**Hand-over after the visit: powered exoskeleton for the legs**

The customer supplies rehabilitation clinics, about ten units a year, each built to order. The user has paralysed legs and wants to stand up, walk and sit down again. The machine drives hips and knees. The wearer balances on two ordinary forearm crutches, and a helper walks along and picks the gait on a phone.

**Wearer**
- Up to 100 kg, 1.60 to 1.90 m tall, hips 350 to 410 mm across. Clinic staff refit it between wearers with hand tools and must be able to repeat a setting.
- Everyday lace-up shoes, size 44.

**What it must do**
- Rise from a chair: 87 N m at each hip and 111 N m at each knee.
- Sit with hips and knees bent 95 degrees. Hips go back 15 degrees. Ankles give 10 degrees toes up and 20 down.
- Steps up to 500 mm long, the quickest in 1.5 s.
- Four hours on a charge, from the clinics' own lithium-ion packs: 25.55 V, 5.7 Ah, 72 x 135 x 42 mm.

**Limits**
- 30 kg at most, without crutches and shoes.
- With the wearer in it, the machine passes a 750 mm door at any setting.
- Indoor use, dry floors.

**Safety**
- Wearer and helper can each stop it at once. After a stop or a power failure it holds the wearer where they are, whatever the software does.
- The helper can then free the legs, one at a time, without power or tools.

**Who builds it**
A small precision machine shop that also works sheet metal and plastics. Ten sets a year won't carry injection moulds or press tools, and everything is fitted by hand at the bench.

## Design

## What the wearer asks of the frame

Wearer and machine weigh about 126 kg. On one leg that is 1.24 kN, and I count nothing for the crutches. The foot's middle lies 91 mm inside the leg's plane, so this load bends the leg's frame sideways.

Rising sets the drives: 111 N m at the knee. For a quick step the knee bends and straightens by about 60 degrees in 1.5 s, which averages 80 deg/s and peaks near 126.

Hip to knee is about 0.245 of body height and knee to sole 0.285. That gives 392 to 466 mm and 456 to 542 mm.

## Getting four drives through a door

| Choice | Taken | Rejected |
|---|---|---|
| Motor direction | Along the thigh, through bevel gears | On the joint axis: 27 mm to the bearing's far face plus 158 mm of drive. At 410 mm hips that is 2 x (209 + 185) = 788 mm, too wide for the door |
| Knee drive | In the thigh | In the shank: more mass to swing, and cables across the knee |
| Ankle | Sprung | Driven: 1.4 kg of bought parts per foot, at the end of the leg |
| Holding | Power-off brakes | Self-locking worm: the helper could not free it |

Each drive reaches 242 mm from its joint, and the shortest thigh is 370 mm, so the two must pass each other. The hip motor points down the rear and the knee motor up the front. At the shortest setting about 6 mm remains between them.

## One drive, used four times

A 40 mm motor gives 0.23 N m at its rated 7,000 rpm, and 0.6 at peak. An 81:1 planetary head and a 10:33 bevel pair make 267:1, at an assumed 82% efficiency.

- **Torque:** 0.6 x 267 x 0.82 = 131 N m peak, 50 rated.
- **Speed:** 7,000 x 6 / 267 = 157 deg/s.
- **Gearhead:** 111 / 3.3 = 34 N m in rising, against 35 rated and 44 peak.
- **Bevel teeth:** 131 N m at 34.5 mm mean radius is 3.8 kN. The pair is case hardened, shimmed and run in together.
- **Output bearing:** 1.24 kN x 111 mm = 138 N m of tilt. One crossed-roller bearing, 50 x 80 x 13, sees 1.24 + 2 x 138 / 65 = 5.5 kN from the body. Tooth forces at peak torque add at most about 7.5 kN, still below its static rating of 20.9.
- **Output joint:** gear and link are bolted to the two faces of one hub. Two 6 mm dowels on a 38 mm circle could carry all the torque, at 3.4 kN each.
- **Stops:** two lugs on the hub meet the ends of windows in a ring that also clamps the bearing.

A pair of taper roller bearings carries the pinion, and a spline joins it to the gearhead, so tooth forces bypass the gearhead's own bearings.

## Lengths that clamp

Thigh, shank and hip width slide in channels and are clamped through slots, with 10 mm scales. Three M6 screws at 9 N m give about 3 x 7.5 kN x 0.15 = 3.4 kN of grip, against 1.24 kN.

The sideways bending settles the sections:
- **Shank bar**, 36 x 12 mm with a 6.6 mm slot: 100 N m / 706 mm³ = 142 MPa.
- **Thigh tongue**, 11.5 mm thick, at a clamp thread: 141 N m / 835 mm³ = 169 MPa.

7075-T6 yields near 500 MPa, so the frame is milled from it. That covers the static load only: each step repeats it at a thread and a slot, so fatigue must be worked out before release, and the sections thickened if they fall short.

## An ankle without a motor

The foot bracket has two round lobes, and each lifts a plunger in the fork. The rear coil spring holds the foot level in the swing with 3 N m. From upright a front pack of disc springs takes over. At the stop, pressed in by 7.3 mm, it gives about 1.6 kN x 17.4 mm = 28 N m. Flat lands then meet the fork's roof.

An insole plate goes inside the shoe. The bracket rises beside the foot and steps outward above the collar, clear of the ankle bone.

## Holding the wearer after a stop

Every motor has a spring-applied brake: 0.6 x 267 = 160 N m at the joint before losses. Two latching buttons in series, one on the left shoulder strap and one beside the pack, feed a separate rail. Only that rail supplies relay coils, gate drivers and brakes, so opening it locks the joints without software. A pull knob on each thigh lifts that leg's two brakes by Bowden cable.

## Power and cables

Two packs hold 2 x 25.55 x 5.7 = 291 Wh, or 73 W over four hours. They ride in a backpack with the controller and the computer that talks to the phone. One loom runs to each leg, plugged at both ends, with a slack loop for the hip. The two thigh panels cool the four driver boards. No cable goes below the knee.

## Making ten sets

| Pieces | Material | Process, and what it asks |
|---|---|---|
| Housings, members, fork, foot and hip brackets, sliders, crossbar | 7075-T6 | Milled; inside corners rounded for the cutter |
| Output shafts | 7075-T6 | Turned, then milled |
| Bevel gears and pinions | 16MnCr5 | Turned, milled, hardened, ground |
| Ankle pin; rear plunger; front plunger | 303 stainless; phosphor bronze; 16MnCr5 | Turned; the front plunger hardened and ground |
| Stop rings, insoles, back plate | 7075-T6 | Laser cut, drilled |
| Thigh bands, calf brackets | 7075-T6, 4 mm | Laser cut; rolled, or bent across the grain, after a trial bend; the drawn 20 mm radius must grow to about 24, six times the sheet |
| Thigh covers | ABS | Formed over a simple mould; 3 degrees of draft |
| Knee and shank covers, end caps, button boxes | PA12 | Printed |
| Electronics box; its lid | 5052; flame-retardant polycarbonate | Cut and bent; the lid lets radio through |
| Pads, straps, belt | Foam, fabric | Cut, sewn |

Motors, gearheads, brakes, bearings, backpack and crutches are bought.

## Assembly and service

1. Build and grease each drive as a closed unit.
2. Bolt the drives to the thigh members, join the halves, then add boards and wiring.
3. Build the shank with ankle and foot, and bolt it to the knee.
4. Fit the thigh's covers and straps, bolt on the hip brackets, then slide them into the crossbar.
5. Add back plate, pack and looms. Zero the encoders; test stops and releases.

The thigh cover comes off with screws from the inner side, which opens the boards and the hip drive; the knee drive has its own cover. The pack's lid opens to the main switch and the electronics box.

## Check against the brief

| Target | Verdict |
|---|---|
| Rising, 87 and 111 N m | Met on peak torque, 131, if the drive reaches 82%; 111 needs about 70%. Efficiency and motor heat to be tested |
| Wearer 100 kg | To be tested with a proof load; thigh tongue, shank bar and output bearing hold the static load by calculation, fatigue not yet shown |
| 1.60 to 1.90 m | Met: thigh 370 to 490 mm, knee to sole 420 to 590 |
| Hips 350 to 410 mm | Met: 320 to 460 |
| Refitting | Met: clamped by key or spanner, read on scales |
| Sitting; hips back | Met: hip 108, knee 112; 21 back |
| Ankle | Met: 15 up, 25 down |
| 500 mm step in 1.5 s | 157 deg/s at 24 V, but about 137 at the packs' lowest 21 V, against an estimated 126; speed and gait to be tested |
| Four hours | To be tested; needs a mean of 73 W or less |
| 30 kg | Met by estimate: 2 x (6.0 + 1.25 + 2.4 + 0.6) + 5.1 = 25.6 kg; to be weighed |
| 750 mm door | Met: 642 mm at the widest setting |
| Size 44 shoes | To be tested; the insole is size 43 |
| Indoors, dry floors | Met: sealed output bearings, closed gear cases |
| Stop, hold, release | Holding missed: the brakes hold 160 N m against 111, but before they slip a forced joint can put 59 N m on a gearhead good for 44. All three to be tested on every unit |

Weak spots, all still open:
- Rising takes the knee motor to 2.2 times its rated torque, so repeated rises need watching; the winding's heat must be calculated and a rest between rises set.
- A locked joint forced until its brake slips puts 0.6 x 81 / 0.82 = 59 N m, losses included, on a gearhead good for 44; if that breaks, the leg gives way and the wearer falls. Before release the drives need a gearhead whose peak rating covers this plus the brake's tolerance, and room made for it: the present one clears the other drive by 6 mm, but the thigh members by little more than 1. The model still has the present gearhead and lacks that room.
- The ten-tooth pinion is heavily loaded and must stay with its gear. Its root and flank stresses are still to be worked out, also for the 5.7 kN of a slipping brake.
- The front ankle springs reach their stop at every step; I have yet to calculate how long they and the aluminium lands last.
- The pack stands about 190 mm behind the back plate, so the wearer sits forward on a chair with a back. The customer has to say whether that will do; if not, the pack must get flatter.

design.py (build123d, millimetres) builds the pieces and their assembly, and ends with product, the parts list, where each made piece names the folder of its shop programs. Its other words: bodies: what moves as one, the first standing still; joins: how the copies of a body hold; joints: a tree, each at 0 in the pose drawn; stops: copies that meet at the end of a range; couples: gears, screws, belts and cables; followers: pushed along until they touch; springs: their two ends; cables: drawn only; order: each copy with the way it comes from, and how far; show: about six seconds of the product at work; beside: lies by the product; bends: pressed aside as the other moves; carries: the load of its use; yearly: how many are made in a year; spec: the ratings, loads, sizes and flows of such a product; drives: what moves each axis; tools: tool points with their payload; balances: it walks, flies, swims or balances; tolerances: datums, sizes and fits that matter, by piece. Part 1 of 4:

FILE: design.py
"""Powered hip and knee exoskeleton: four geared drives in two thigh housings, sprung ankles, electronics in a backpack.

Leg pieces are drawn for the right leg with X forward, Y up the limb and Z away from the wearer; Z = 0 is 4 outside the inner
face of the hip bracket. Drive pieces have Z on the joint axis, X toward the motor, and the gear apex as their origin.
"""
from collections import defaultdict, namedtuple
from functools import cache
from math import acos, asin, atan2, cos, degrees, hypot, pi, radians, sin, tan

from build123d import *


RIGHT, LEFT = 1, -1
SIDES = {RIGHT: "right", LEFT: "left"}
HIP_WIDTH, THIGH, SHANK, ANKLE_Z, ANKLE_TO_SOLE = 380, 460, 415, 99, 75
HIP_RANGE, KNEE_RANGE, ANKLE_RANGE = (-21, 108), (-2, 112), (-25, 15)  # flexion and toes up count plus
WIDTH_SET, THIGH_SET, SHANK_SET = (-26, 44), (-90, 30), (-70, 100)  # travel of the clamped settings
TICK, TICK_STEP = (1, 6, 0.3), 10  # the scales that the settings are read by: width, length and depth of a tick
LEAN = {RIGHT: (3, 7.5, 0), LEFT: (5.5, 11, 2)}  # thigh, shank and foot, tipped forward from upright
WEARER_KG, RISING = {"trunk": 68, "thigh": 10, "shank": 6}, {"hip": 87, "knee": 111}  # a wearer of 100 kg, and the N m that lift one from a chair
HIP_Z = ANKLE_Z + SHANK * cos(radians(LEAN[RIGHT][1])) + THIGH * cos(radians(LEAN[RIGHT][0]))

# ---------------------------------------------------------------- holes
IN, OUT, FORE, AFT, UP, DOWN = (0, 0, -1), (0, 0, 1), (1, 0, 0), (-1, 0, 0), (0, 1, 0), (0, -1, 0)
PITCH = {2.5: 0.45, 3: 0.5, 4: 0.7, 5: 0.8, 6: 1, 8: 1.25, 22: 1.5}
TAP_DRILL = {3: 2.5, 4: 3.3, 5: 4.2, 6: 5, 8: 6.8, 22: 20.5}
CLEAR = {2.5: 2.9, 3: 3.4, 4: 4.5, 5: 5.5, 6: 6.6, 8: 9}
SINK = 2.24  # head of an ISO 10642 screw, in thread diameters
EASE, LEAD_IN = 0.3, 0.5  # chamfers at hole mouths, and at seats and spigots
Holes = namedtuple("Holes", "kind d depth way mouths through sink", defaults=(True, 0))


def turned(points, angle, origin=(0, 0)):
    c, s = cos(radians(angle)), sin(radians(angle))
    return [(origin[0] + x * c - y * s, origin[1] + x * s + y * c) for x, y in points]


def paired(*points):
    """Each point and its image across the X axis."""
    return [(x, k * y) for x, y in points for k in (1, -1)]


def ring_of(radius, angles):
    return [turned([(radius, 0)], a)[0] for a in angles]


def at_z(points, z):
    return [(x, y, z) for x, y in points]


def at_x(points, x):
    return [(x, y, z) for y, z in points]


def sunk(d, depth, way, mouths):
    return Holes("clear", CLEAR[d], depth, way, mouths, sink=SINK * d)


def marks(travel):
    """The settings that have a tick."""
    return range(-(-travel[0] // TICK_STEP) * TICK_STEP, travel[1] + 1, TICK_STEP)


def drilled_depth(holes):
    return holes.depth + (2 * PITCH[holes.d] + 0.2 if holes.kind == "tap" else 0.6 if holes.kind == "ream" else 0)


# ---------------------------------------------------------------- drive module, the same at hips and knees
APEX = 51  # the gear apex above the leg plane
MODULE, PINION_TEETH, GEAR_TEETH, FACE_WIDTH, PRESSURE, SHIFT, BACKLASH = 2.5, 10, 33, 14, 25, 0.3, 0.16
ADDENDUM, DEDENDUM, THICKER, ROOT_R = 0.9, 1.1, 0.15, 0.75  # stub teeth, in modules, with the pinion's made thicker at the gear's cost; the root's radius at the heel
CONE = MODULE / 2 * hypot(PINION_TEETH, GEAR_TEETH)
TOE = 1 - FACE_WIDTH / CONE
BEVEL_RATIO, GEARHEAD_RATIO, EFFICIENCY = GEAR_TEETH / PINION_TEETH, 81, 0.82
MOTOR_RATED, MOTOR_PEAK, MOTOR_RPM = 0.23, 0.6, 7000
# Bore, outside, width and outside of the inner ring. One crossed-roller bearing takes the body's overhung moment; a pair of 32904 carries the pinion.
BIG_BEARING, PINION_BEARING, SHIM = (50, 80, 13, 61), (20, 37, 27, 28.5), 0.5
SEAT_OVER, SEAT_UNDER, SEAT_PLAY = 0.01, 0.02, 0.02  # k5 on the shafts, N7 round the pinion's bearing, H7 round the crossed rollers
BIG_SEAT, PINION_SEAT = BIG_BEARING[1] + SEAT_PLAY, PINION_BEARING[1] - SEAT_UNDER
BIG_BEARING_Z, FOOT_Z, WING_Z, FLOOR_Z, RIM_Z, NECK_Z, CAP_Z = -37, -26, -16, -21.5, 18, 22.5, 21
LIP_SEAT_Z = BIG_BEARING_Z + BIG_BEARING[2]
FOOT_R, BODY_R, CAVITY_D, BIG_LIP_D = 47.5, 46, 86, 74
NECK_START, BEARING_X, NECK_END, NECK_HALF, PASSAGE_D = 46.5, 48, 73, 30, 32
FOOT_CORNERS = [(0, 43), (48, 43), (NECK_END, NECK_HALF)]
EAR_R, INSIDE_R = 3.5, 6.5
CAP_SCREWS = ring_of(BODY_R, (135, 225)) + paired((37.5, NECK_HALF - EAR_R))
FOOT_SCREWS, NECK_SCREWS, MEMBER_DOWELS = paired((42, 36.5)), paired((64, 23.5)), paired((53, 31.5))
DOWEL_PLAY, DOWEL_SLOT = 0.02, (6, 5)  # one dowel sets a drive on its thigh member, and the other clocks it in a slot of this length and width
FLANGE_SCREWS = paired((25.5, 5), (-25.5, 5))
# The stop ring clamps the bearing's outer ring, and the output flange's two lugs run in its windows.
RING_T, RING_BORE_R, WINDOW_R, RING_SCREWS = 4, 31, 37, ring_of(43.5, range(15, 360, 30))
OUTPUT_Z, OUTPUT_R, LUG_R, LUG_HALF, LUG_RELIEF, PILOT = BIG_BEARING_Z - RING_T, 28.5, 35.5, 6, 0.5, (24, 2)
RING_HOLES = [sunk(3, RING_T, IN, at_z(RING_SCREWS, OUTPUT_Z))]
HOUSING_HOLES = [
    Holes("tap", 6, WING_Z - FOOT_Z, IN, at_z(FOOT_SCREWS, FOOT_Z)),
    Holes("tap", 6, 14, IN, at_z(NECK_SCREWS, FOOT_Z), False),
    Holes("ream", 5, 6, IN, at_z(MEMBER_DOWELS, FOOT_Z), False),
    Holes("tap", 3, 9, IN, at_z(RING_SCREWS, BIG_BEARING_Z), False),
    Holes("tap", 3, 8, OUT, at_z(CAP_SCREWS, RIM_Z), False),
    Holes("tap", 4, 10.5, FORE, at_x(FLANGE_SCREWS, NECK_END), False)]
SPIGOT_Z, SPIGOT_PLAY, POST_D, POST_TOP, MAGNET = 16, 0.04, 10, 24.5, (6, 3)
SENSOR_BOARD, SENSOR_SCREWS, SENSOR_GAP, BOARD = 66, ring_of(29, (90, 270)), 6, 1.6
SENSOR_PLUG, CAP_POCKET = (23, 0), (39, 7, CAP_Z - 1.5)  # the cap's two pockets: radius, half of the rib between them, and floor
CAP_HOLES = [Holes("clear", CLEAR[3], CAP_Z - RIM_Z, OUT, at_z(CAP_SCREWS, CAP_Z)), Holes("tap", 3, CAP_Z - SPIGOT_Z, OUT, at_z(SENSOR_SCREWS, CAP_Z)),
             Holes("clear", POST_D + 0.5, CAP_Z - SPIGOT_Z, OUT, [(0, 0, CAP_Z)])]
# Gear and link are bolted to the two faces of the output hub, and two dowels run through all three.
BOLT_R, OUTPUT_DOWEL, DOWEL_OUT, HUB_BORE = 19, (6, 30), 6.5, (16, 12)
DOWEL_POSITION, PILOT_POSITION = 0.015, 0.025  # zones of position, across
OUTPUT_SCREWS, GEAR_SCREWS, OUTPUT_DOWELS = ring_of(BOLT_R, range(0, 360, 60)), ring_of(BOLT_R, (30, 150, 210, 330)), ring_of(BOLT_R, (90, 270))
SHAFT_HOLES = [Holes("tap", 6, LIP_SEAT_Z - OUTPUT_Z, IN, at_z(OUTPUT_SCREWS + GEAR_SCREWS, OUTPUT_Z)), Holes("ream", OUTPUT_DOWEL[0], LIP_SEAT_Z - OUTPUT_Z, IN, at_z(OUTPUT_DOWELS, OUTPUT_Z))]
GEAR_BORE, GEAR_SEAT, GEAR_RIM_R, TOE_R, WEB_Z, WEB_R = 20, LIP_SEAT_Z + SHIM, 36, 28, -16, 1.5
# The gear is centred by its bore; its dowel holes are a slip fit, which retaining compound fills.
GEAR_HOLES = [sunk(6, WEB_Z - GEAR_SEAT, OUT, at_z(GEAR_SCREWS, WEB_Z)), Holes("clear", OUTPUT_DOWEL[0] + DOWEL_PLAY, WEB_Z - GEAR_SEAT, OUT, at_z(OUTPUT_DOWELS, WEB_Z))]
COLLAR_D, PINION_END, PINION_BORE, SPLINE = 25, 78.5, (11, 23), (6, 14, 3, 20)  # spline ISO 14 6 x 11 x 14: count, outside, width, length
CIRCLIP, PINION_SHIM = (19, 26, 1.2), (20.1, 28, SHIM)  # DIN 471 and DIN 988 for a 20 shaft
FLANGE_END, FLANGE_HALF, FLANGE_RELIEF, GEARHEAD_PILOT, GEARHEAD_SCREWS = 84, (NECK_HALF, 22), (31, 7), (26, 2), ring_of(17, range(45, 360, 90))
FLANGE_RECESS, FLANGE_POCKET_D = BEARING_X + PINION_BEARING[2] - NECK_END, 7.6
FLANGE_HOLES = [Holes("clear", CLEAR[4], FLANGE_END - NECK_END, IN, at_z(turned(FLANGE_SCREWS, 90), NECK_END)),
                Holes("clear", FLANGE_POCKET_D, FLANGE_RELIEF[1], IN, at_z(GEARHEAD_SCREWS, NECK_END), False),
                Holes("clear", CLEAR[4], FLANGE_END - NECK_END, IN, at_z(GEARHEAD_SCREWS, NECK_END))]
GEARHEAD, MOTOR, MOTOR_ENCODER, BRAKE, MOTOR_PLATE = (42, 66), (40, 62), (40, 12), (40, 18), 4
MOTOR_SCREWS, BRAKE_SCREWS, RELEASE_ARM = paired((17.5, 17.5), (-17.5, 17.5)), ring_of(16, (0, 180)), 27
BONDED_BORE = 6.03  # sun and brake hub sit on the flats of the motor's shaft, with retaining compound
MOTOR_X = FLANGE_END + GEARHEAD[1]
BRAKE_X = MOTOR_X + MOTOR[1] + MOTOR_ENCODER[1]
HIP_DRIVE, KNEE_DRIVE = -96, 80  # the hip motor points down the rear of the thigh, the knee motor up its front
SWING = {"hip": (HIP_RANGE[1] - HIP_RANGE[0]) / 2, "knee": (KNEE_RANGE[1] - KNEE_RANGE[0]) / 2}
HIP_LUG, KNEE_LUG = HIP_DRIVE + 180 + sum(HIP_RANGE) / 2, KNEE_DRIVE + 180 + sum(KNEE_RANGE) / 2

# ---------------------------------------------------------------- thigh, from the knee axis
SEAT_Z, LINK_IN, LINK_OUT, UPPER_Z, LOWER_Z, TONGUE_Z, RIB_Z = APEX + FOOT_Z, -4, 8, 12, 14.5, 17, 28.5
HEAD_START, HEAD_HALF, BARREL_ROOM = 28, 44.5, FOOT_R + 0.5
CHANNEL_HALF, BEAM_HALF, SLIDE_PLAY = 22, 32, 0.1
UPPER_END, RIB_TOP, TONGUE_START, TONGUE_END, STEP_START = 180, THIGH - 78, 88, 291, 79
THIGH_CLAMPS = [(0, v) for v in (233, 257, 281)]
# The lower band clears the calf bracket with the thigh at its shortest and the knee on its stop.
BAND_LEVELS, BAND_WIDTH, BAND_T, BAND_SCREW_U, CUFF_LUG = (293, 343), 34, 4, (-39, -18), (-46, 274, 364)
BAND_SCREWS = [(u, v + k * 9) for u in BAND_SCREW_U for v in BAND_LEVELS for k in (-1, 1)]
THIGH_STRAPS = (237, BAND_LEVELS[1])
CHAFE_SCREWS = [((CHANNEL_HALF + BEAM_HALF) / 2, v) for v in THIGH_STRAPS]
PANEL_Z, PANEL_T, PANEL_WINDOW = 10.5, 1.5, 14
PANEL_SCREWS = [(0, 191), *turned([(60, 0)], HIP_DRIVE, (0, THIGH))]
KNEE_PANEL_SCREWS = [(-14, 83), (14, 83), *turned([(34, -40.5)], KNEE_DRIVE)]


def seat_holes(drive, origin, z):
    return [sunk(6, SEAT_Z - z, IN, at_z(turned(FOOT_SCREWS + NECK_SCREWS, drive, origin), z)), Holes("ream", 5, SEAT_Z - z, IN, at_z(turned(MEMBER_DOWELS[:1], drive, origin), z))]


def slot_ends(screws, travel, d):
    """Centres of a slot whose ends meet the outer screws at the ends of their travel."""
    slack = (CLEAR[d] - d) / 2
    return min(screws) + travel[0] + slack, max(screws) + travel[1] - slack


THIGH_SLOT = slot_ends([v for _, v in THIGH_CLAMPS], (-THIGH_SET[1], -THIGH_SET[0]), 6)
UPPER_HOLES = [*seat_holes(HIP_DRIVE, (0, THIGH), UPPER_Z), Holes("tap", 4, TONGUE_Z - UPPER_Z, IN, at_z(BAND_SCREWS + PANEL_SCREWS[:1], UPPER_Z)),
               Holes("tap", 4, SEAT_Z - UPPER_Z, IN, at_z(PANEL_SCREWS[1:], UPPER_Z)), Holes("tap", 5, 10, IN, at_z(CHAFE_SCREWS, UPPER_Z), False)]
LOWER_HOLES = [*seat_holes(KNEE_DRIVE, (0, 0), LOWER_Z), Holes("tap", 6, RIB_Z - TONGUE_Z, IN, at_z(THIGH_CLAMPS, TONGUE_Z)),
               Holes("tap", 3, 7.5, IN, at_z(KNEE_PANEL_SCREWS, LOWER_Z), False)]

# Covers. A row is (height, rear, front, crown, rear radius, front radius, drop of the two facets).
DRAFT, WALL = 3, 2.2
THIGH_ROWS = [(100, -70, 90, 86, 18, 26, 6), (580, -93, 93, 87, 18, 26, 6)]
THIGH_TOP, TOP_CORNER, TOP_SLANT, TOP_RADIUS, TOP_EDGE = 574, 24, 44, 35, 8
OPEN_FROM, LIP_Z = 502, 62  # above this height only the lip stands, and the black end cap shows
LOWER_EDGE = [(-90, 238), (38, 112), (110, 108)]
CREASE, CREASE_R, CREASE_DEPTH = [(-72, 322), (-70.5, 296), (-68, 276), (-62, 263), (-52, 253.5), (-36, 239), (-14, 219), (8, 199), (24, 186), (36, 181), (45, 181), (54, 181)], 2, 0.7
BLOCK, BLOCK_INSERT = (14, 22, 14), 7
BLOCK_PLACES = [(1, 275), (1, 450), (-1, 385)]  # front or rear wall, height
END_CAP_FROM, END_CAP_TOP, END_CAP_INSERTS = 492, 66, [(-76, 503), (-76, 560), (36, 543), (74, 500)]
LOOM_ENTRY, RELEASE_AT = (-66, 46), (-22, 50)  # the loom's socket and the brakes' release knob in the end cap's top
LOOM_D, LEAD_D, KNOB_D, BUTTON_D, PLUG_LENGTH = 20, 8, 12, 16, {20: 46, 8: 30}  # threads in their panels
DRIVER_BOARD, DRIVER_SCREWS, STANDOFF = (84, 46), paired((38, 19), (-38, 19)), 6
THERMAL_PAD, PLUG_PEGS = (52, 28), paired((36.3, 8))
DRIVER_PLACES = {"hip": ((-22, 538), 0), "knee": ((64.5, 376), -90)}
DRIVER_PLUGS = {"supply": (9.5, 19), "onward": (22, 19), "motor": (30.3, -2.85), "brake": (27.5, -18.5), "feedback": (-26, -19), "sensor": (-12, -19),
                "bus in": (-27.5, 19), "bus out": (-27.5, 12)}
KNEE_ROWS = [(v, -70, 86.5, 82.5, 15, 23, 6) for v in (-60, 270)]
KNEE_OUTLINE = [(-72, 280), (-72, 104), (-53, 70), (-47, 10), (-43, -49, 24), (30, -52, 30), (76, 8), (90, 36), (90, 280)]
KNEE_LAP, CHEEK_Z, CHEEK_EDGE, KNEE_DISC, KNEE_DISH = 36, 74, 5, (41, 85), (31, 0.7)
KNEE_OPENING = [(-80, 97), (-58, 88), (-34, 76), (-34, 0), (50, -22), (50, -60), (-80, -60)]
CHIN, CHIN_Z = [(47, -37), (59, -37), (64, -7), (76, 8), (47, 8)], 58
KNEE_PANEL_Z, KNEE_PANEL_T = 12.5, 2
KNEE_TABS, TAB, TAB_Z = [(1, 48), (1, 122), (-1, 122)], (8, 14, 18), 23

# ---------------------------------------------------------------- shank, from the knee axis
LINK_R, SHANK_HALF, BAR, SHANK_RIB, SHANK_END, SHANK_RIB_TOP = 30, 23, (36, 12, 325), 3, -251, -62
BAR_IN = LINK_IN - BAR[1]
SHANK_CLAMPS, SHANK_COVER_SCREWS = [(0, v) for v in (-200, -220, -240)], [(0, v) for v in (-75, -150, -230)]
# Two lugs hold the calf bracket clear of the sliding bar, so that it sets forward hole by hole.
CALF_PITCH, CALF_HOLES, CALF_ROWS, CALF_LUG, CALF_Z = 11.5, 7, (-107, -163), (-41, 9), BAR_IN - 1
CALF_SCREWS = [(-23.5 - k * CALF_PITCH, v) for v in CALF_ROWS for k in (0, 1)]


def link_holes(lug):
    seat = APEX + OUTPUT_Z
    return [sunk(6, seat - LINK_IN, IN, at_z(turned(OUTPUT_SCREWS, lug), LINK_IN)), Holes("ream", OUTPUT_DOWEL[0], DOWEL_OUT + 0.5, OUT, at_z(turned(OUTPUT_DOWELS, lug), seat), False)]


SHANK_HOLES = [*link_holes(KNEE_LUG), Holes("tap", 6, LINK_OUT - LINK_IN, IN, at_z(SHANK_CLAMPS, LINK_IN)), sunk(4, LINK_OUT - LINK_IN, IN, at_z(SHANK_COVER_SCREWS, LINK_IN)),
               Holes("tap", 5, 14, IN, at_z(CALF_SCREWS, CALF_Z), False)]
SHANK_ROWS = [(-327, -31, 31, 20, 8, 8, 2), (-282, -36, 30, 25, 9, 9, 2), (-237, -40, 29, 33, 10, 11, 2.5), (-192, -44, 28, 43, 11, 13, 3),
              (-147, -47, 30, 55, 12, 15, 3), (-102, -51, 35, 66, 12, 17, 3.5), (-57, -56, 42, 72, 12, 18, 3.5), (-12, -59, 47, 72, 12, 18, 3.5)]
SHANK_RIM, HORN_Z, KNEE_ROOM, SHANK_WALL = -2, 9.5, 50, 2
SHANK_TOP_CUT = [(70, -43), (-30, -41), (-70, -68), (-70, 0), (70, 0)]
SHANK_HORNS = [(-52, 0), (-40, -30), (-26, -63), (26, -63), (38, -30), (60, -30), (60, 0)]

# ---------------------------------------------------------------- ankle and foot, from the ankle axis
BAR_END, FORK_SCREWS = 22, [(0, 38), (0, 76)]
SHANK_SLOT = slot_ends([SHANK + v for _, v in SHANK_CLAMPS], SHANK_SET, 6)
BAR_HOLES = [sunk(6, BAR[1], OUT, at_z(FORK_SCREWS, LINK_IN))]
BAR_TICKS = [(BAR[0] / 2, SHANK + SHANK_END + mark, LINK_IN - BAR[1] / 2) for mark in marks(SHANK_SET)]
STIRRUP_Z, STIRRUP_T, FORK_GAP, CHEEK_T = -26.5, 11, 11.2, 8
FORK_IN, FORK_OUT = STIRRUP_Z - FORK_GAP / 2 - CHEEK_T, STIRRUP_Z + FORK_GAP / 2 + CHEEK_T
FORK_HALF, FORK_TOP, FORK_NOSE = 32, 90, 14
ANKLE_PIN, PIN_HEAD, BUSH_D, E_CLIP = 12, (16, 1.5), 14, (10, 20, 1.2)
PIN_D, PIN_SEAT = 11.98, 11.95  # the pin is 12 f6, for wrapped bushes ISO 3547, and is pressed into the foot bracket
ANKLE_MID, ANKLE_SWING = sum(ANKLE_RANGE) / 2, (ANKLE_RANGE[1] - ANKLE_RANGE[0]) / 2
# Two round lobes of the foot bracket lift the plungers; at each end of the range a lobe's land lies flat on the fork's roof.
PLUNGER_U, LOBE_R, BOSS_R, LAND_END, VALLEY_R = 18.5, 10, 13, 27, 2.5


def plunger_height(ankle, way):
    """The face of the front (1) or rear (-1) plunger."""
    return LOBE_R + way * PLUNGER_U * sin(radians(ankle - ANKLE_MID))


FORK_ROOF, PLUNGER_SEAT, PLUNGER_BORE, PLUNGER_HEAD, SPRING_SCREW = plunger_height(ANKLE_RANGE[1], 1), 23, 8, (20.3, 3), (22, 10)
PLUNGER_Z, PLUNGERS = -28, {-1: (20, 8.5, 31), 1: (PLUNGER_SEAT - plunger_height(0, 1), 10, 49)}  # length of the nose; diameter and length of the stem that guides the spring
STEM_LEAD, RELIEF_R = 1, 0.5  # the front plunger, which guides the discs, is hardened and ground
# The rear spring holds the foot level in the swing with 3 N m. The front pack takes over from upright, and bears the forward lean:
# 12 N m at once, 21 at 7.5 degrees and 28 at the stop. The screws set both. Channels, plungers and lobes are greased.
SPRING = dict(wire=2.1, outer=13.4, active_coils=13, free_length=64, fitted_length=50)  # 470 to 800 MPa in walking, from 15 degrees toes up to 10 down
DISC_PACK = (10.2, 20, 53.75)  # DIN 2093 20 x 10.2 x 0.9, 25 nested pairs, with an outer edge on the plunger
CHANNELS = [(k * PLUNGER_U, FORK_TOP, PLUNGER_Z) for k in (1, -1)]
FORK_HOLES = [Holes("tap", 6, 15, OUT, at_z(FORK_SCREWS, BAR_IN), False), Holes("ream", BUSH_D, FORK_OUT - FORK_IN, OUT, [(0, 0, FORK_OUT)]),
              Holes("clear", TAP_DRILL[SPRING_SCREW[0]], FORK_TOP - PLUNGER_SEAT, UP, CHANNELS, False), Holes("tap", SPRING_SCREW[0], 19, UP, CHANNELS, False),
              Holes("clear", PLUNGER_BORE, FORK_TOP - FORK_ROOF, UP, CHANNELS)]
INSOLE_T, TAB_T, FOOT_MID, SOLE_TAB = 6, 6, -91, (-30, 50, -118)
SOLE_Y = -ANKLE_TO_SOLE - INSOLE_T - TAB_T
UPRIGHT, JOGGLE = (-53, -45), ((-34, -17), (-39, -25))  # it stands inside the shoe, and steps out over the collar, clear of the ankle bone
INSOLE_SCREWS = [(u, FOOT_MID + w) for u in (-18, 36) for w in (-17, 17)]
FOOT_HOLES = [Holes("ream", PIN_SEAT, STIRRUP_T, OUT, [(0, 0, STIRRUP_Z + STIRRUP_T / 2)]), Holes("tap", 5, TAB_T, DOWN, [(u, SOLE_Y, w) for u, w in INSOLE_SCREWS])]
INSOLE = [(-84, 0), (-72, 22), (-35, 30.5), (40, 31), (120, 44), (180, 29), (200, 0)]  # size 43
WRAP, WRAP_T, WRAP_R, WRAP_SLANT = (-42, 8.5, -8, 93), 2, 2, 20  # inner and outer face, lower and upper edge
SOLE_T = ANKLE_Z + SOLE_Y
SHOE_ROWS = [(0, -93, 212, 52), (17, -94, 211, 51), (34, -92, 176, 46), (51, -88, 116, 42), (68, -82, 78, 34), (85, -76, 54, 22)]  # height, heel, toe, ball
SHOE_PATCHES, SHOE_LACES = ([(-100, 3), (-22, 3), (-44, 26), (-100, 42)], [(-8, 38), (18, 11), (31, 21), (5, 44)]), (66, 80, 94)  # heel counter and side tab
SHOE_COLLAR = [(-110, 70), (-70, 66), (-30, 47), (32, 47), (44, 74), (46, 110), (-110, 110)]

# ---------------------------------------------------------------- cuffs: runs are straight lengths or (inside radius, angle)
PAD_T, WEB_T, STRAP_WASHER = 5, 2, (5.3, 15, 2)  # the pads are closed-cell foam, faced with cloth
THIGH_BAND_START, THIGH_CUFF_R, THIGH_CUFF_GAP, THIGH_CUFF_REAR = -10, 69, 16, -118
THIGH_CUFF_TURN, THIGH_CUFF_IN = THIGH_CUFF_REAR + BAND_T + THIGH_CUFF_R, PANEL_Z - 2 * (THIGH_CUFF_R + BAND_T) - THIGH_CUFF_GAP
THIGH_PAD, THIGH_PAD_R, PAD_START = (268, 374), THIGH_CUFF_R - PAD_T, -8
STRAP_BAR = (30, 13, 4)  # joins the bands' inner ends and carries both straps: width, overhang, thickness
STRAP_BAR_U = THIGH_CUFF_TURN + STRAP_BAR[0] / 2
CALF_T, CALF_PLATE, CALF_START, CALF_REAR, CALF_BEND, CALF_END = 4, (-175, -95), -5, -128, 20, -50  # the bends lie across the sheet's grain
CALF_WINDOW, CALF_REAR_WINDOW = [(-96, -123), (-63, -131), (-63, -139), (-96, -147)], (64, 30)  # the windows end short of the bends
CALF_PAD, CALF_PAD_T, CALF_PAD_START, CALF_R, CALF_GAP = (-194, -80), 8, -46, 42, 20
CALF_PAD_TURN, CALF_INSIDE = CALF_REAR + CALF_T + CALF_PAD_T + CALF_R, 2 * (CALF_R + CALF_PAD_T) + CALF_GAP
CALF_IN = CALF_Z - 2 * CALF_T - CALF_INSIDE
# A strap is screwed to the cuff's inner side, goes round the limb, through the loop of a chafe that is screwed to the outer side, and back on to its hook-and-loop tape.
Closure = namedtuple("Closure", "width outer inner front chafe_r radius")  # outer, inner: the two screws' seats, as (u, Z)
CLOSURES = {"Thigh": Closure(50, (CHAFE_SCREWS[0][0], PANEL_Z), (STRAP_BAR_U, THIGH_CUFF_IN - STRAP_BAR[2]), 106, 30, THIGH_PAD_R),
            "Calf": Closure(38, (CALF_SCREWS[0][0] + CALF_PITCH, CALF_Z - CALF_T), (CALF_END - 10, CALF_IN), 36, 10, CALF_R)}
LOOP_ANGLE, LOOP_WIRE, LOOP_RUN, CHAFE_END, STRAP_END, TAPE_ANGLE = 55, 4, (4, 14, 8), 6, 15, 35
Strip = namedtuple("Strip", "run t width")


def u_turn(first, radius, gap, last):
    return [first, (radius, 90), gap, (radius, 90), last]


def closure_strips(limb):
    c, s, k = CLOSURES[limb], sin(radians(LOOP_ANGLE)), cos(radians(LOOP_ANGLE))
    tight, wide, slant, rest = c.chafe_r + WEB_T, c.radius + WEB_T, sum(LOOP_RUN), 90 - LOOP_ANGLE
    across = c.outer[1] - c.inner[1] + WEB_T - tight * (1 - k) - slant * s - wide * (1 + k)
    ahead = c.front - c.outer[0] + CHAFE_END - tight * s - slant * k - wide * (1 - s)
    strap = [c.front - wide - c.inner[0] + STRAP_END, (c.radius, 90), across, (c.radius, rest), LOOP_RUN[2], (LOOP_WIRE / 2, -180),
             LOOP_RUN[2], (wide + LOOP_WIRE, -rest), across, (wide + LOOP_WIRE, -TAPE_ANGLE), 4]
    tape = lambda r: Strip([(r, TAPE_ANGLE), across, (r, rest)], LOOP_WIRE / 2, c.width)
    return {f"{limb} strap": Strip(strap, WEB_T, c.width), f"{limb} chafe": Strip([ahead, (c.chafe_r, LOOP_ANGLE), LOOP_RUN[0]], WEB_T, c.width),
            f"{limb} loop tape": tape(wide), f"{limb} hook tape": tape(wide + LOOP_WIRE / 2)}


def wrap_run():
    """Round the fork, and slanting in to pass under the shank cover."""
    eighth, seam = WRAP_R * tan(radians(22.5)), FORK_HALF - WRAP_R - 0.2
    side = [(WRAP_R, 90), WRAP[1] - WRAP[0] - WRAP_SLANT - WRAP_R - eighth, (WRAP_R, 45), hypot(WRAP_SLANT, WRAP_SLANT) - 2 * eighth, (WRAP_R, 45)]
    return [seam, *side, 2 * (FORK_HALF - WRAP_SLANT - eighth), *side[::-1], seam]


BELT_T, BELT_R, BELT_HALF, BELT_FRONT, BELT_Z, BUCKLE = 5, 105, 158, 140, (1125, 1235), (12, 64, 58)
PLATE_X, PLATE_T = -108, 6  # the back plate takes both hips' torque to the trunk, through belt and shoulder harness
BELT_BACK, BELT_SIDE = 2 * (BELT_HALF - BELT_T - BELT_R), BELT_FRONT - PLATE_X - PLATE_T - 2 * (BELT_T + BELT_R)
STRIPS = {
    "Thigh band": Strip(u_turn(THIGH_BAND_START - THIGH_CUFF_TURN, THIGH_CUFF_R, THIGH_CUFF_GAP, STRAP_BAR[0]), BAND_T, BAND_WIDTH),
    "Thigh pad": Strip(u_turn(PAD_START - THIGH_CUFF_TURN, THIGH_PAD_R, THIGH_CUFF_GAP, PAD_START - THIGH_CUFF_TURN), PAD_T, THIGH_PAD[1] - THIGH_PAD[0]),
    "Calf bracket": Strip(u_turn(CALF_START - CALF_REAR - CALF_T - CALF_BEND, CALF_BEND, CALF_INSIDE - 2 * CALF_BEND, CALF_END - CALF_REAR - CALF_T - CALF_BEND), CALF_T, CALF_PLATE[1] - CALF_PLATE[0]),
    "Calf pad": Strip(u_turn(CALF_PAD_START - CALF_PAD_TURN, CALF_R, CALF_GAP, CALF_PAD_START - CALF_PAD_TURN), CALF_PAD_T, CALF_PAD[1] - CALF_PAD[0]),
    **closure_strips("Thigh"), **closure_strips("Calf"),
    "Ankle wrap": Strip(wrap_run(), WRAP_T, WRAP[3] - WRAP[2]),
    "Trunk belt": Strip([BELT_BACK / 2 - 2, *[x for side in (BELT_SIDE, BELT_BACK, BELT_SIDE) for x in ((BELT_R, 90), side)], (BELT_R, 90), BELT_BACK / 2 - 2], BELT_T, BELT_Z[1] - BELT_Z[0]),
    "Belt webbing": Strip([BELT_BACK / 2 - 14, (BELT_R + BELT_T, 90), BELT_SIDE], WEB_T, 50)}
# Holes in a strip's straight runs, plain and tapped: (run, along it, across, diameter)
STRIP_HOLES = defaultdict(list, {
    "Thigh band": [(0, THIGH_BAND_START - u, BAND_WIDTH / 2 + k * 9, CLEAR[4]) for u in BAND_SCREW_U for k in (-1, 1)],
    "Thigh pad": [(0, PAD_START - u, v - THIGH_PAD[0], 9) for u, v in BAND_SCREWS],
    "Calf bracket": [(0, CALF_START - CALF_SCREWS[0][0] + k * CALF_PITCH, v - CALF_PLATE[0], CLEAR[5]) for k in range(CALF_HOLES) for v in CALF_ROWS],
    **{f"{limb} {part}": [(0, end, c.width / 2, CLEAR[5])] for limb, c in CLOSURES.items() for part, end in (("strap", STRAP_END), ("chafe", CHAFE_END))},
    "Trunk belt": [(4, BELT_BACK / 2 + y, (BELT_Z[1] - BELT_Z[0]) / 2 + z, CLEAR[4]) for y, z in paired((28, 30), (-28, 30))]})
STRIP_TAPS = defaultdict(list, {
    "Thigh band": [(4, STRAP_BAR[0] / 2, BAND_WIDTH / 2, 5)],
    "Calf bracket": [(run, along, v - CALF_PLATE[0], 5) for v in CALF_ROWS
                     for run, along in ((0, CALF_START - CLOSURES["Calf"].outer[0]), (4, CLOSURES["Calf"].inner[0] - CALF_REAR - CALF_T - CALF_BEND))]})
BELT_MID, BELT_SCREWS, BELT_STRIP = sum(BELT_Z) / 2, paired((28, 30), (-28, 30)), (76, 80, 1.5)
TAIL = [(146, 1200), (152, 1198), (156, 1150), (170, 1095), (197, 1020), (201, 900), (211, 738), (150, 740), (164, 880), (171, 1000), (151, 1085), (146, 1160)]
TAIL_Y, TAIL_FOLD = -37, (7, TAIL[0][1] - TAIL[-1][1])

# ---------------------------------------------------------------- pelvic frame, from the hip axis
BAR_UP, CROSSBAR_HALF, CROSSBAR, CROSSBAR_RIB = 110, 141, (10, 56), 10
SLIDER, SLIDER_FOOT = (14, 44, 158), (30, 18)
SLIDER_X = PLATE_X - SLIDER_FOOT[0] / 2
SLIDER_SCREWS, SLIDER_DOWELS = paired((8, 15), (-8, 15)), ring_of(8, (0, 180))
WIDTH_CLAMPS = (90, 128)
SLIDER_END = HIP_WIDTH / 2 + LINK_IN
WIDTH_SLOT = slot_ends([SLIDER_END - y for y in WIDTH_CLAMPS], WIDTH_SET, 8)
BRACKET_HOLES = [*link_holes(HIP_LUG), sunk(6, LINK_OUT - LINK_IN, OUT, at_z(turned(SLIDER_SCREWS, 0, (SLIDER_X, BAR_UP)), LINK_OUT)),
                 Holes("ream", 6, LINK_OUT - LINK_IN, OUT, at_z(turned(SLIDER_DOWELS, 0, (SLIDER_X, BAR_UP)), LINK_OUT))]
SLIDER_HOLES = [Holes("tap", 6, 14.5, OUT, at_z(SLIDER_SCREWS, 0), False), Holes("ream", 6, 8, OUT, at_z(SLIDER_DOWELS, 0), False)]
SLIDER_FRONT = SLIDER_FOOT[0] / 2 - CROSSBAR[0]
SLIDER_TICKS = [(SLIDER_FRONT - SLIDER[0], k * 16, CROSSBAR_HALF - SLIDER_END - mark) for k in (1, -1) for mark in marks(WIDTH_SET)]
# The crossbar, back plate and box have X to the wearer's right, Y up and Z rearward.
PLATE_SCREWS, STOP_BOX_SCREWS, STOP_BOX = paired((50, 16), (-50, 16)), (88, 108), (30, 38)
CROSSBAR_HOLES = [Holes("tap", 8, CROSSBAR[0], OUT, at_z([(k * y, 0) for y in WIDTH_CLAMPS for k in (1, -1)], CROSSBAR[0])), Holes("tap", 5, CROSSBAR[0], OUT, at_z(PLATE_SCREWS, CROSSBAR[0])),
                  Holes("tap", 4, 10, DOWN, [(x - 20, -CROSSBAR[1] / 2, CROSSBAR[0] / 2) for x in STOP_BOX_SCREWS], False)]
BAR_Z = HIP_Z + BAR_UP
BACK_PLATE = [(62, -26), (62, 30), (97, 60), (97, 345)]
PLATE_WINDOWS, BACK_PAD = [(40, 245, 56, 150), (-40, 245, 56, 150)], (150, 180, 15, 255)
HARNESS_SCREW, LOWER_STRAP_WIDTH = (86, 174), 25

# ---------------------------------------------------------------- backpack and electronics
CLOTH, BOX_UP, BOX, BOX_T, LID_T, LID_SKIRT = 1.5, 200, (210, 290, 60), 1.2, 2, 16
BOX_SCREWS, LID_SCREWS = paired((88, 125), (-88, 125)), (-70, 110)
BATTERY, BATTERY_APART, BATTERY_Y, BATTERY_SPACER = (72, 135, 42), 14.2, 48, (4.5, 14, 40)
BATTERY_PLACES, CLAMP_SCREWS = [(k * (BATTERY[0] + BATTERY_APART) / 2, BATTERY_Y) for k in (-1, 1)], [(0, BATTERY_Y + k * 40) for k in (-1, 1)]
BATTERY_COVER = (2 * BATTERY[0] + BATTERY_APART + 2 * BOX_T + 0.4, BATTERY[1] + 2 * BOX_T + 0.4, 18)
BOX_BOARDS = {"Power board": ((0, -108), (160, 58), paired((76, 25), (-76, 25)) + [(k * 17, -6) for k in (1, -1)]), "Controller board": ((-56, -50), (64, 48), paired((28, 20), (-28, 20)))}
COMPUTER, COMPUTER_AT, COMPUTER_SCREWS = (85, 50, 14), (42, -50), paired((29, 20), (-29, 20))
BOX_SOCKET, SWITCH_AT, JACK_AT, STOP_SOCKET = (-100, 30), (86, 30), (-128, 33), (78, 44)
BOX_PLUGS = {"Power board": {**{f"{SIDES[side]} {name}": (side * x, y) for side in SIDES for name, x, y in (("pack", 15, 23), ("leg", 68, 8), ("bus", 62, -6))},
                             "hip stop": (74, -12), "chest stop": (-74, -12), "switch": (56, -22), "charge": (-66, -21), "control": (-10, -23)},
             "Controller board": {"power": (-6, -19), "computer": (27, 0)}}
PACK_ROWS = [(996, -205, -165, 95), (1020, -256, -130, 125), (1058, -280, -100, 140), (1130, -266, -90, 146), (1225, -264, -90, 147), (1360, -258, -90, 146), (1462, -244, -90, 141)]
PACK_STEP = (-146, 1118)
LOOM_LOOP = [(-165, 186, 1075), (-245, 170, 1100), (-235, 176, 1235), (-130, 214, 1265)]  # slack for the whole hip range, against the pack's side
PACK_LID = [(-109, 1440), (-109, 1492), (-141, 1518), (-192, 1537), (-244, 1490), (-304, 1452), (-259, 1362), (-200, 1432)]
PACK_SEAMS = [((-189, -187), (1230, 1440)), ((-230, -146), (1392, 1394))]
PACK_POCKETS = [(1292, 136, -299, 190), (1178, 88, -292, 200)]  # middle, height, rear face, width
HARNESS = [(-108, 62, 1442), (-84, 68, 1470), (-30, 86, 1556), (45, 95, 1596), (112, 100, 1570), (154, 106, 1490), (156, 118, 1410), (112, 142, 1352)]
HARNESS_SECTION, ADJUSTER = (52, 8), (34, 10, 26)
# From the adjuster the lower strap runs under the arm to the back plate; its spare end hangs down.
LOWER_STRAP, HARNESS_TAIL = [(-72, 142, 1262), (-5, 160, 1284), (52, 156, 1310)], [(62, 168, 1300), (40, 168, 1240), (30, 164, 1170), (30, 164, 1105)]
CHEST, CHEST_BUCKLE = (159, 1440), 0.55  # the chest strap's place, and its buckle's size over the belt's
STRAP_BOX, STRAP_BOX_AT = (40, 46, 24), 0.62  # the wearer's stop button, so far along the left shoulder strap
CRUTCH_TIP, CRUTCH_WAY = (341, 400), {RIGHT: (-0.117, 0.138, 0.984), LEFT: (-0.165, -0.098, 0.981)}
CRUTCH_KNEE, CRUTCH_BEND, CRUTCH_COLLAR, CRUTCH_TUBES = 940, 13.5, 355, (22, 25)


# ================================================================ shared shapes
def outline(points, radius=0.0):
    """A polygon with rounded corners; a point's third number is its own radius."""
    with BuildSketch() as sketch:
        corners = [p[:2] for p in points]
        area = sum(a[0] * b[1] - a[1] * b[0] for a, b in zip(corners, corners[1:] + corners[:1]))
        Polygon(*(corners if area > 0 else corners[::-1]), align=None)
        for p in points:
            if r := p[2] if len(p) > 2 else radius:
                fillet(sketch.vertices().sort_by_distance((*p[:2], 0))[0], r)
    return sketch.sketch


def rounded(width, height, radius, holes=(), d=0.0):
    with BuildSketch() as plan:
        RectangleRounded(width, height, radius)
        if holes:
            with Locations(*holes):
                Circle(d / 2, mode=Mode.SUBTRACT)
    return plan.sketch


def mirrored(half):
    """A half outline on +Y, closed by its image."""
    return [*half, *[(p[0], -p[1], *p[2:]) for p in half[::-1] if p[1]]]


def blend(sketch, radius):
    """Rounds the sharp inside corners of a sketch, as a cutter leaves them."""
    face = sketch.face()
    probe = lambda v: sum(face.is_inside((v.X + 0.2 * cos(a * pi / 18), v.Y + 0.2 * sin(a * pi / 18), 0)) for a in range(36))
    return face.fillet_2d(radius, [v for v in face.outer_wire().vertices() if probe(v) > 19])


def slab(sketch, low, high, mode=Mode.ADD):
    extrude(Plane.XY.offset(low) * sketch, high - low, dir=(0, 0, 1), mode=mode)


def rod(d, low, high, mode=Mode.ADD, at=(0, 0)):
    with Locations((*at, (low + high) / 2)):
        Cylinder(d / 2, high - low, mode=mode)


def block(xs, ys, zs, mode=Mode.ADD):
    with Locations(tuple(sum(pair) / 2 for pair in (xs, ys, zs))):
        Box(*(abs(b - a) for a, b in (xs, ys, zs)), mode=mode)


def lathe(profile):
    """The solid of a closed (radius, z) profile."""
    return Solid.revolve(Face(Wire.make_polygon([(r, 0, z) for r, z in profile])), 360, Axis.Z)


def upright_slot(u, low, high, width):
    with BuildSketch() as sketch:
        with Locations((u, (low + high) / 2)):
            SlotCenterToCenter(high - low, width, rotation=90)
    return sketch.sketch


def cut_holes(table):
    for h in table:
        r, deep = h.d / 2, drilled_depth(h)
        mouth = h.sink / 2 or r + EASE * (h.kind != "clear")
        profile = [(0, 0), (mouth, 0), *[(r, r - mouth)] * (mouth > r), (r, -h.depth)]
        if h.through or h.kind == "clear":
            profile += [(0, -h.depth)]
        else:
            core = TAP_DRILL[h.d] / 2 if h.kind == "tap" else r - 0.1
            profile += [(core, -h.depth), (core, -deep), (0, -deep - core * tan(radians(20)) * (h.kind == "tap"))]
        add([Plane(p, z_dir=h.way) * lathe(profile) for p in h.mouths], mode=Mode.SUBTRACT)


def handed(piece, side):
    return piece if side == RIGHT else mirror(piece, Plane.YZ)


# ================================================================ drive module
ALONG_DRIVE = Rot(0, 90, 0)  # from a piece's own axis to the motor's


def cone_point(teeth, above):
    """(radius, distance from the apex along the axis) of the point on the back cone that stands so far above the pitch circle."""
    pitch = asin(MODULE * teeth / 2 / CONE)
    return CONE * sin(pitch) + above * cos(pitch), CONE * cos(pitch) - above * sin(pitch)


def tooth_heights(teeth):
    shift = SHIFT if teeth == PINION_TEETH else -SHIFT
    return MODULE * (shift - DEDENDUM), MODULE * (shift + ADDENDUM)


def flank_point(teeth, above):
    """A point of the +Y flank of the gap on +X, at the heel: the involute of the back cone."""
    pitch = asin(MODULE * teeth / 2 / CONE)
    virtual, involute = CONE * tan(pitch), lambda a: tan(a) - a
    gain = (2 * SHIFT * tan(radians(PRESSURE)) + THICKER) * (1 if teeth == PINION_TEETH else -1)
    gap = MODULE * (pi / 2 - gain) + BACKLASH / 2
    roll = acos(min(1, virtual * cos(radians(PRESSURE)) / (virtual + above)))
    angle = (gap / 2 / virtual + involute(roll) - involute(radians(PRESSURE))) / cos(pitch)
    r, z = cone_point(teeth, above)
    return Vector(r * cos(angle), r * sin(angle), z)


@cache
def gap_section(teeth):
    """One gap at the heel, square to the pitch line, with round roots."""
    root, tip = tooth_heights(teeth)
    r, z = cone_point(teeth, 0)
    heel = [flank_point(teeth, root + (tip + 0.4 - root) * k / 8) for k in range(9)]
    flank = [p * (CONE ** 2 / p.dot(Vector(r, 0, z))) for p in heel]
    other = [Vector(p.X, -p.Y, p.Z) for p in flank]
    peak = (flank[-1] + other[-1]) / 2 + (flank[-1] + other[-1] - flank[0] - other[0]).normalized()
    face = Face(Wire([Edge.make_spline(flank), Edge.make_line(flank[-1], peak), Edge.make_line(peak, other[-1]), Edge.make_spline(other[::-1]), Edge.make_line(other[0], flank[0])]))
    return face.fillet_2d(ROOT_R, [face.vertices().sort_by_distance(p)[0] for p in (flank[0], other[0])]).outer_wire()


def tooth_gap(teeth, reach):
    """One gap, with the apex at the origin and the wheel toward +Z; every line of its flanks runs to the apex."""
    return Solid.make_loft([gap_section(teeth).scale(size, about=(0, 0, 0)) for size in (TOE - 0.06, reach)], ruled=True)


def gear_profile():
    (tip_r, tip), (heel_r, heel) = cone_point(GEAR_TEETH, tooth_heights(GEAR_TEETH)[1]), cone_point(GEAR_TEETH, -4.5)
    bore, boss = GEAR_BORE / 2, FLOOR_Z - GEAR_SEAT
    return [(bore, GEAR_SEAT + LEAD_IN), (bore + LEAD_IN, GEAR_SEAT), (OUTPUT_R, GEAR_SEAT), (OUTPUT_R + boss, FLOOR_Z), (GEAR_RIM_R, FLOOR_Z), (heel_r, -heel), (tip_r, -tip),
            (TOE_R, -tip * TOE_R / tip_r), (TOE_R, WEB_Z, WEB_R), (bore, WEB_Z)]


@cache
def make_bevel_gear():
    with BuildPart() as gear:
        revolve(Plane.XZ * outline(gear_profile()), Axis.Z)
        gap = tooth_gap(GEAR_TEETH, 1.05).mirror(Plane.XY)
        add([Rot(0, 0, 360 * (k + 0.5) / GEAR_TEETH) * gap for k in range(GEAR_TEETH)], mode=Mode.SUBTRACT)
        cut_holes(GEAR_HOLES)
    return gear.part


def gear_shim_plan():
    with BuildSketch() as plan:
        Circle(OUTPUT_R)
        Circle(GEAR_BORE / 2 + 0.5, mode=Mode.SUBTRACT)
        with Locations(*GEAR_SCREWS, *OUTPUT_DOWELS):
            Circle(CLEAR[6] / 2, mode=Mode.SUBTRACT)
    return plan.sketch


def make_gear_shim():
    """Picked from a set, to bring the gear's apex on to the pinion's axis."""
    return plate(gear_shim_plan(), SHIM)


PINION_REACH = 1.25


def pinion_profile(stock=0.0):
    tip_r, tip = cone_point(PINION_TEETH, tooth_heights(PINION_TEETH)[1])
    back = tip + (tip_r - COLLAR_D / 2) / BEVEL_RATIO
    seat = (PINION_BEARING[0] + SEAT_OVER) / 2 + stock
    return [(0, tip * TOE), (tip_r * TOE, tip * TOE), (tip_r, tip), (COLLAR_D / 2, back), (COLLAR_D / 2, BEARING_X - SHIM), (seat, BEARING_X - SHIM), (seat, PINION_END - LEAD_IN), (seat - LEAD_IN, PINION_END), (0, PINION_END)]


CIRCLIP_X = BEARING_X + PINION_BEARING[2] + SHIM


def spline_outline(play=0.0):
    count, outside, width, _ = SPLINE
    half = (width - play) / 2
    root = (((PINION_BORE[0] - play) / 2) ** 2 - half ** 2) ** 0.5
    return [p for k in range(count) for p in turned([(root, -half), (outside / 2 - 5 * play, -half), (outside / 2 - 5 * play, half), (root, half)], 360 * k / count)]


@cache
def make_bevel_pinion():
    with BuildPart() as pinion:
        add(lathe(pinion_profile()))
        add([Rot(0, 0, 360 * k / PINION_TEETH) * tooth_gap(PINION_TEETH, PINION_REACH) for k in range(PINION_TEETH)], mode=Mode.SUBTRACT)
        add(lathe([(CIRCLIP[0] / 2, CIRCLIP_X), (11, CIRCLIP_X), (11, CIRCLIP_X + CIRCLIP[2] + 0.1), (CIRCLIP[0] / 2, CIRCLIP_X + CIRCLIP[2] + 0.1)]), mode=Mode.SUBTRACT)
        cut_holes([Holes("ream", *PINION_BORE, OUT, [(0, 0, PINION_END)], False)])
        slab(outline(spline_outline()), PINION_END - SPLINE[3], PINION_END, Mode.SUBTRACT)
    return pinion.part


def eared(radius, corners, ears):
    with BuildSketch() as sketch:
        Circle(radius)
        if corners:
            add(outline(mirrored(corners)))
        with Locations(*ears):
            Circle(EAR_R)
    return blend(sketch.sketch, INSIDE_R)


@cache
def make_joint_housing():
    with BuildPart() as housing:
        rod(2 * FOOT_R, BIG_BEARING_Z, FOOT_Z)
        slab(eared(FOOT_R, FOOT_CORNERS, CAP_SCREWS[:2]), FOOT_Z, WING_Z)
        slab(eared(BODY_R, [(0, NECK_HALF), (NECK_END, NECK_HALF)], CAP_SCREWS[:2]), WING_Z, RIM_Z)
        block((NECK_START, NECK_END), (-NECK_HALF, NECK_HALF), (RIM_Z, NECK_Z))
        cavity, seat, lip, neck = CAVITY_D / 2, BIG_SEAT / 2, BIG_LIP_D / 2, PINION_SEAT / 2
        add(lathe([(0, BIG_BEARING_Z), (seat + LEAD_IN, BIG_BEARING_Z), (seat, BIG_BEARING_Z + LEAD_IN), (seat, LIP_SEAT_Z), (lip, LIP_SEAT_Z), (lip, FLOOR_Z),
                   (cavity, FLOOR_Z), (cavity, RIM_Z - LEAD_IN), (cavity + LEAD_IN, RIM_Z), (0, RIM_Z)]), mode=Mode.SUBTRACT)
        add(ALONG_DRIVE * lathe([(0, 30), (PASSAGE_D / 2, 30), (PASSAGE_D / 2, BEARING_X), (neck, BEARING_X), (neck, NECK_END - LEAD_IN), (neck + LEAD_IN, NECK_END), (0, NECK_END)]), mode=Mode.SUBTRACT)
        cut_holes(HOUSING_HOLES)
    return housing.part


@cache
def make_joint_cap():
    spigot, (radius, rib, floor) = (CAVITY_D - SPIGOT_PLAY) / 2, CAP_POCKET
    with BuildSketch() as pockets:
        Circle(radius)
        Rectangle(2 * rib, CAVITY_D, mode=Mode.SUBTRACT)
        fillet(pockets.vertices().filter_by(lambda v: abs(v.Y) > rib), INSIDE_R)
    with BuildPart() as cap:
        slab(eared(BODY_R, None, CAP_SCREWS), RIM_Z, CAP_Z)
        add(lathe([(0, RIM_Z), (spigot, RIM_Z), (spigot, SPIGOT_Z + LEAD_IN), (spigot - LEAD_IN, SPIGOT_Z), (0, SPIGOT_Z)]))
        slab(pockets.sketch, SPIGOT_Z, floor, Mode.SUBTRACT)
        cut_holes(CAP_HOLES)
    return cap.part


def stop_ring_plan(joint):
    """The ends of its two windows are the joint's hard stops."""
    swing, reach = SWING[joint], 2 * WINDOW_R
    window = [*turned([(0, -LUG_HALF), (reach, -LUG_HALF)], -swing), (reach, 0), *turned([(reach, LUG_HALF), (0, LUG_HALF)], swing)]
    with BuildSketch() as opening:
        with PolarLocations(0, 2):
            add(outline(window))
        Circle(WINDOW_R, mode=Mode.INTERSECT)
        Circle(RING_BORE_R)
    with BuildSketch() as plan:
        Circle(FOOT_R)
        add(opening.sketch, mode=Mode.SUBTRACT)
    return plan.sketch

@cache
def make_stop_ring(joint):
    with BuildPart() as ring:
        slab(stop_ring_plan(joint), OUTPUT_Z, BIG_BEARING_Z)
        cut_holes(RING_HOLES)
    return ring.part


def shaft_profile():
    """The outside, from the magnet's post to the flange."""
    post, stub, hub, top, lug = POST_D / 2, (GEAR_BORE - SEAT_PLAY) / 2, (BIG_BEARING[0] + SEAT_OVER) / 2, WEB_Z - LEAD_IN, BIG_BEARING_Z - LUG_RELIEF
    return [(post - LEAD_IN, POST_TOP), (post, POST_TOP - LEAD_IN), (post, top), (stub - LEAD_IN, top), (stub, top - LEAD_IN), (stub, LIP_SEAT_Z), (hub - LEAD_IN, LIP_SEAT_Z),
            (hub, LIP_SEAT_Z - LEAD_IN), (hub, BIG_BEARING_Z), (OUTPUT_R, BIG_BEARING_Z), (OUTPUT_R, lug), (LUG_R, lug), (LUG_R, OUTPUT_Z)]


PILOT_DEPTH = PILOT[1] + 0.5


@cache
def make_output_shaft():
    pilot, bore = PILOT[0] / 2, HUB_BORE[0] / 2
    with BuildSketch() as flange:
        Circle(OUTPUT_R)
        Rectangle(2 * LUG_R + 2, 2 * LUG_HALF)
    with BuildPart() as shaft:
        add(lathe([*shaft_profile(), (pilot + LEAD_IN, OUTPUT_Z), (pilot, OUTPUT_Z + LEAD_IN), (pilot, OUTPUT_Z + PILOT_DEPTH), (bore, OUTPUT_Z + PILOT_DEPTH),
                   (bore, OUTPUT_Z + HUB_BORE[1]), (0, OUTPUT_Z + HUB_BORE[1]), (0, POST_TOP)]))
        slab(blend(flange.sketch, 2.5), OUTPUT_Z, POST_TOP, Mode.INTERSECT)
        rod(MAGNET[0] + 0.1, POST_TOP - MAGNET[1], POST_TOP, Mode.SUBTRACT)
        cut_holes(SHAFT_HOLES)
    return shaft.part


def sleeve(bore, outside, length, edge=0.0):
    with BuildPart() as part:
        rod(outside, 0, length)
        rod(bore, 0, length, Mode.SUBTRACT)
        if edge:
            chamfer(part.edges().filter_by(GeomType.CIRCLE), edge)
    return part.part


@cache
def make_motor_flange():
    seat, relief, pilot, floor = PINION_BEARING[1] / 2, FLANGE_RELIEF[0] / 2, GEARHEAD_PILOT[0] / 2, NECK_END + FLANGE_RELIEF[1]
    with BuildPart() as flange:
        with BuildSketch(Plane.XY.offset(NECK_END)):
            RectangleRounded(2 * FLANGE_HALF[1], 2 * FLANGE_HALF[0], 8)
        extrude(amount=FLANGE_END - NECK_END)
        add(lathe([(0, NECK_END), (seat + LEAD_IN, NECK_END), (seat, NECK_END + LEAD_IN), (seat, NECK_END + FLANGE_RECESS), (relief, NECK_END + FLANGE_RECESS), (relief, floor),
                   (pilot, floor), (pilot, FLANGE_END - LEAD_IN), (pilot + LEAD_IN, FLANGE_END), (0, FLANGE_END)]), mode=Mode.SUBTRACT)
        cut_holes(FLANGE_HOLES)
    return flange.part


def circuit_board(size, screws):
    with BuildPart() as board:
        with BuildSketch():
            if isinstance(size, tuple):
                Rectangle(*size)
            else:
                Circle(size / 2)
            with Locations(*screws):
                Circle(1.6, mode=Mode.SUBTRACT)
        extrude(amount=BOARD)
    return board.part


def make_sensor_board():
    return circuit_board(SENSOR_BOARD, SENSOR_SCREWS)


def make_driver_board():
    return circuit_board(DRIVER_BOARD, DRIVER_SCREWS + PLUG_PEGS)


def make_power_board():
    return circuit_board(*BOX_BOARDS["Power board"][1:])


def make_controller_board():
    return circuit_board(*BOX_BOARDS["Controller board"][1:])


# ---------------------------------------------------------------- bought drive parts, on the motor's axis with Z from the gear apex
def bearing_ring(size, outer):
    bore, outside, width, race = size
    return sleeve(race + 0.1, outside, width, EASE) if outer else sleeve(bore, race, width, EASE)


def make_circlip():
    with BuildPart() as clip:
        add(sleeve(*CIRCLIP))
        block((0, CIRCLIP[1]), (-1.5, 1.5), (0, CIRCLIP[2]), Mode.SUBTRACT)
    return clip.part


def square_plate(low, high):
    with BuildSketch() as square:
        RectangleRounded(GEARHEAD[0] + 0.4, GEARHEAD[0] + 0.4, 3.5)
    slab(square.sketch, low, high)


def make_gearhead_case():
    with BuildPart() as case:
        rod(GEARHEAD[0], FLANGE_END, MOTOR_X)
        rod(GEARHEAD_PILOT[0] - 0.02, FLANGE_END - GEARHEAD_PILOT[1], FLANGE_END)
        square_plate(MOTOR_X - 8, MOTOR_X)
        rod(SPLINE[1] + 0.05, FLANGE_END - GEARHEAD_PILOT[1], MOTOR_X, Mode.SUBTRACT)
        rod(34, FLANGE_END + 16, MOTOR_X - 10, Mode.SUBTRACT)
        rod(22, MOTOR_X - 2.5, MOTOR_X, Mode.SUBTRACT)
        for p in GEARHEAD_SCREWS:
            rod(4, FLANGE_END, FLANGE_END + 10, Mode.SUBTRACT, p)
        for p in MOTOR_SCREWS:
            rod(3, MOTOR_X - 8, MOTOR_X, Mode.SUBTRACT, p)
    return case.part


def make_gearhead_carrier():
    with BuildPart() as carrier:
        rod(PINION_BORE[0] - 0.04, FLANGE_END - 25, PINION_END + 1)
        chamfer(carrier.edges().sort_by(Axis.Z)[0], LEAD_IN)
        slab(outline(spline_outline(0.04)), FLANGE_END - 25 + LEAD_IN, PINION_END + 1)
        rod(SPLINE[1], PINION_END + 1, FLANGE_END + 16.1)
        rod(32, FLANGE_END + 16.1, MOTOR_X - 20)
    return carrier.part


def flatted_shaft(d, low, high, mode=Mode.ADD):
    with BuildSketch() as section:
        Circle(d / 2)
        with Locations((d - 0.5, 0)):
            Rectangle(d, d, mode=Mode.SUBTRACT)
    slab(section.sketch, low, high, mode)


def make_gearhead_sun():
    with BuildPart() as sun:
        rod(SPLINE[1], MOTOR_X - 19.5, MOTOR_X - 3)
        flatted_shaft(BONDED_BORE, MOTOR_X - 17, MOTOR_X - 3, Mode.SUBTRACT)
    return sun.part


def make_motor_stator():
    with BuildPart() as stator:
        rod(MOTOR[0], MOTOR_X, MOTOR_X + MOTOR[1])
        square_plate(MOTOR_X, MOTOR_X + MOTOR_PLATE)
        rod(21.98, MOTOR_X - 2, MOTOR_X)
        rod(6.05, MOTOR_X - 2, MOTOR_X + MOTOR[1], Mode.SUBTRACT)
        rod(21, MOTOR_X + 8, MOTOR_X + MOTOR[1] - 8, Mode.SUBTRACT)
        for p in MOTOR_SCREWS:
            rod(CLEAR[3], MOTOR_X, MOTOR_X + MOTOR_PLATE, Mode.SUBTRACT, p)
    return stator.part


def make_motor_rotor():
    with BuildPart() as rotor:
        flatted_shaft(6, MOTOR_X - 16, MOTOR_X - 3)
        rod(6, MOTOR_X - 3, BRAKE_X + 2)
        flatted_shaft(6, BRAKE_X + 2, BRAKE_X + 12)
        rod(20, MOTOR_X + 8.1, MOTOR_X + MOTOR[1] - 8.1)
    return rotor.part


def make_motor_encoder():
    with BuildPart() as encoder:
        rod(MOTOR_ENCODER[0], BRAKE_X - MOTOR_ENCODER[1], BRAKE_X)
        rod(7, BRAKE_X - MOTOR_ENCODER[1], BRAKE_X, Mode.SUBTRACT)
        block((-24, -18), (-8, 8), (BRAKE_X - 10, BRAKE_X - 2))  # socket
        for p in BRAKE_SCREWS:
            rod(3, BRAKE_X - 9, BRAKE_X, Mode.SUBTRACT, p)
    return encoder.part
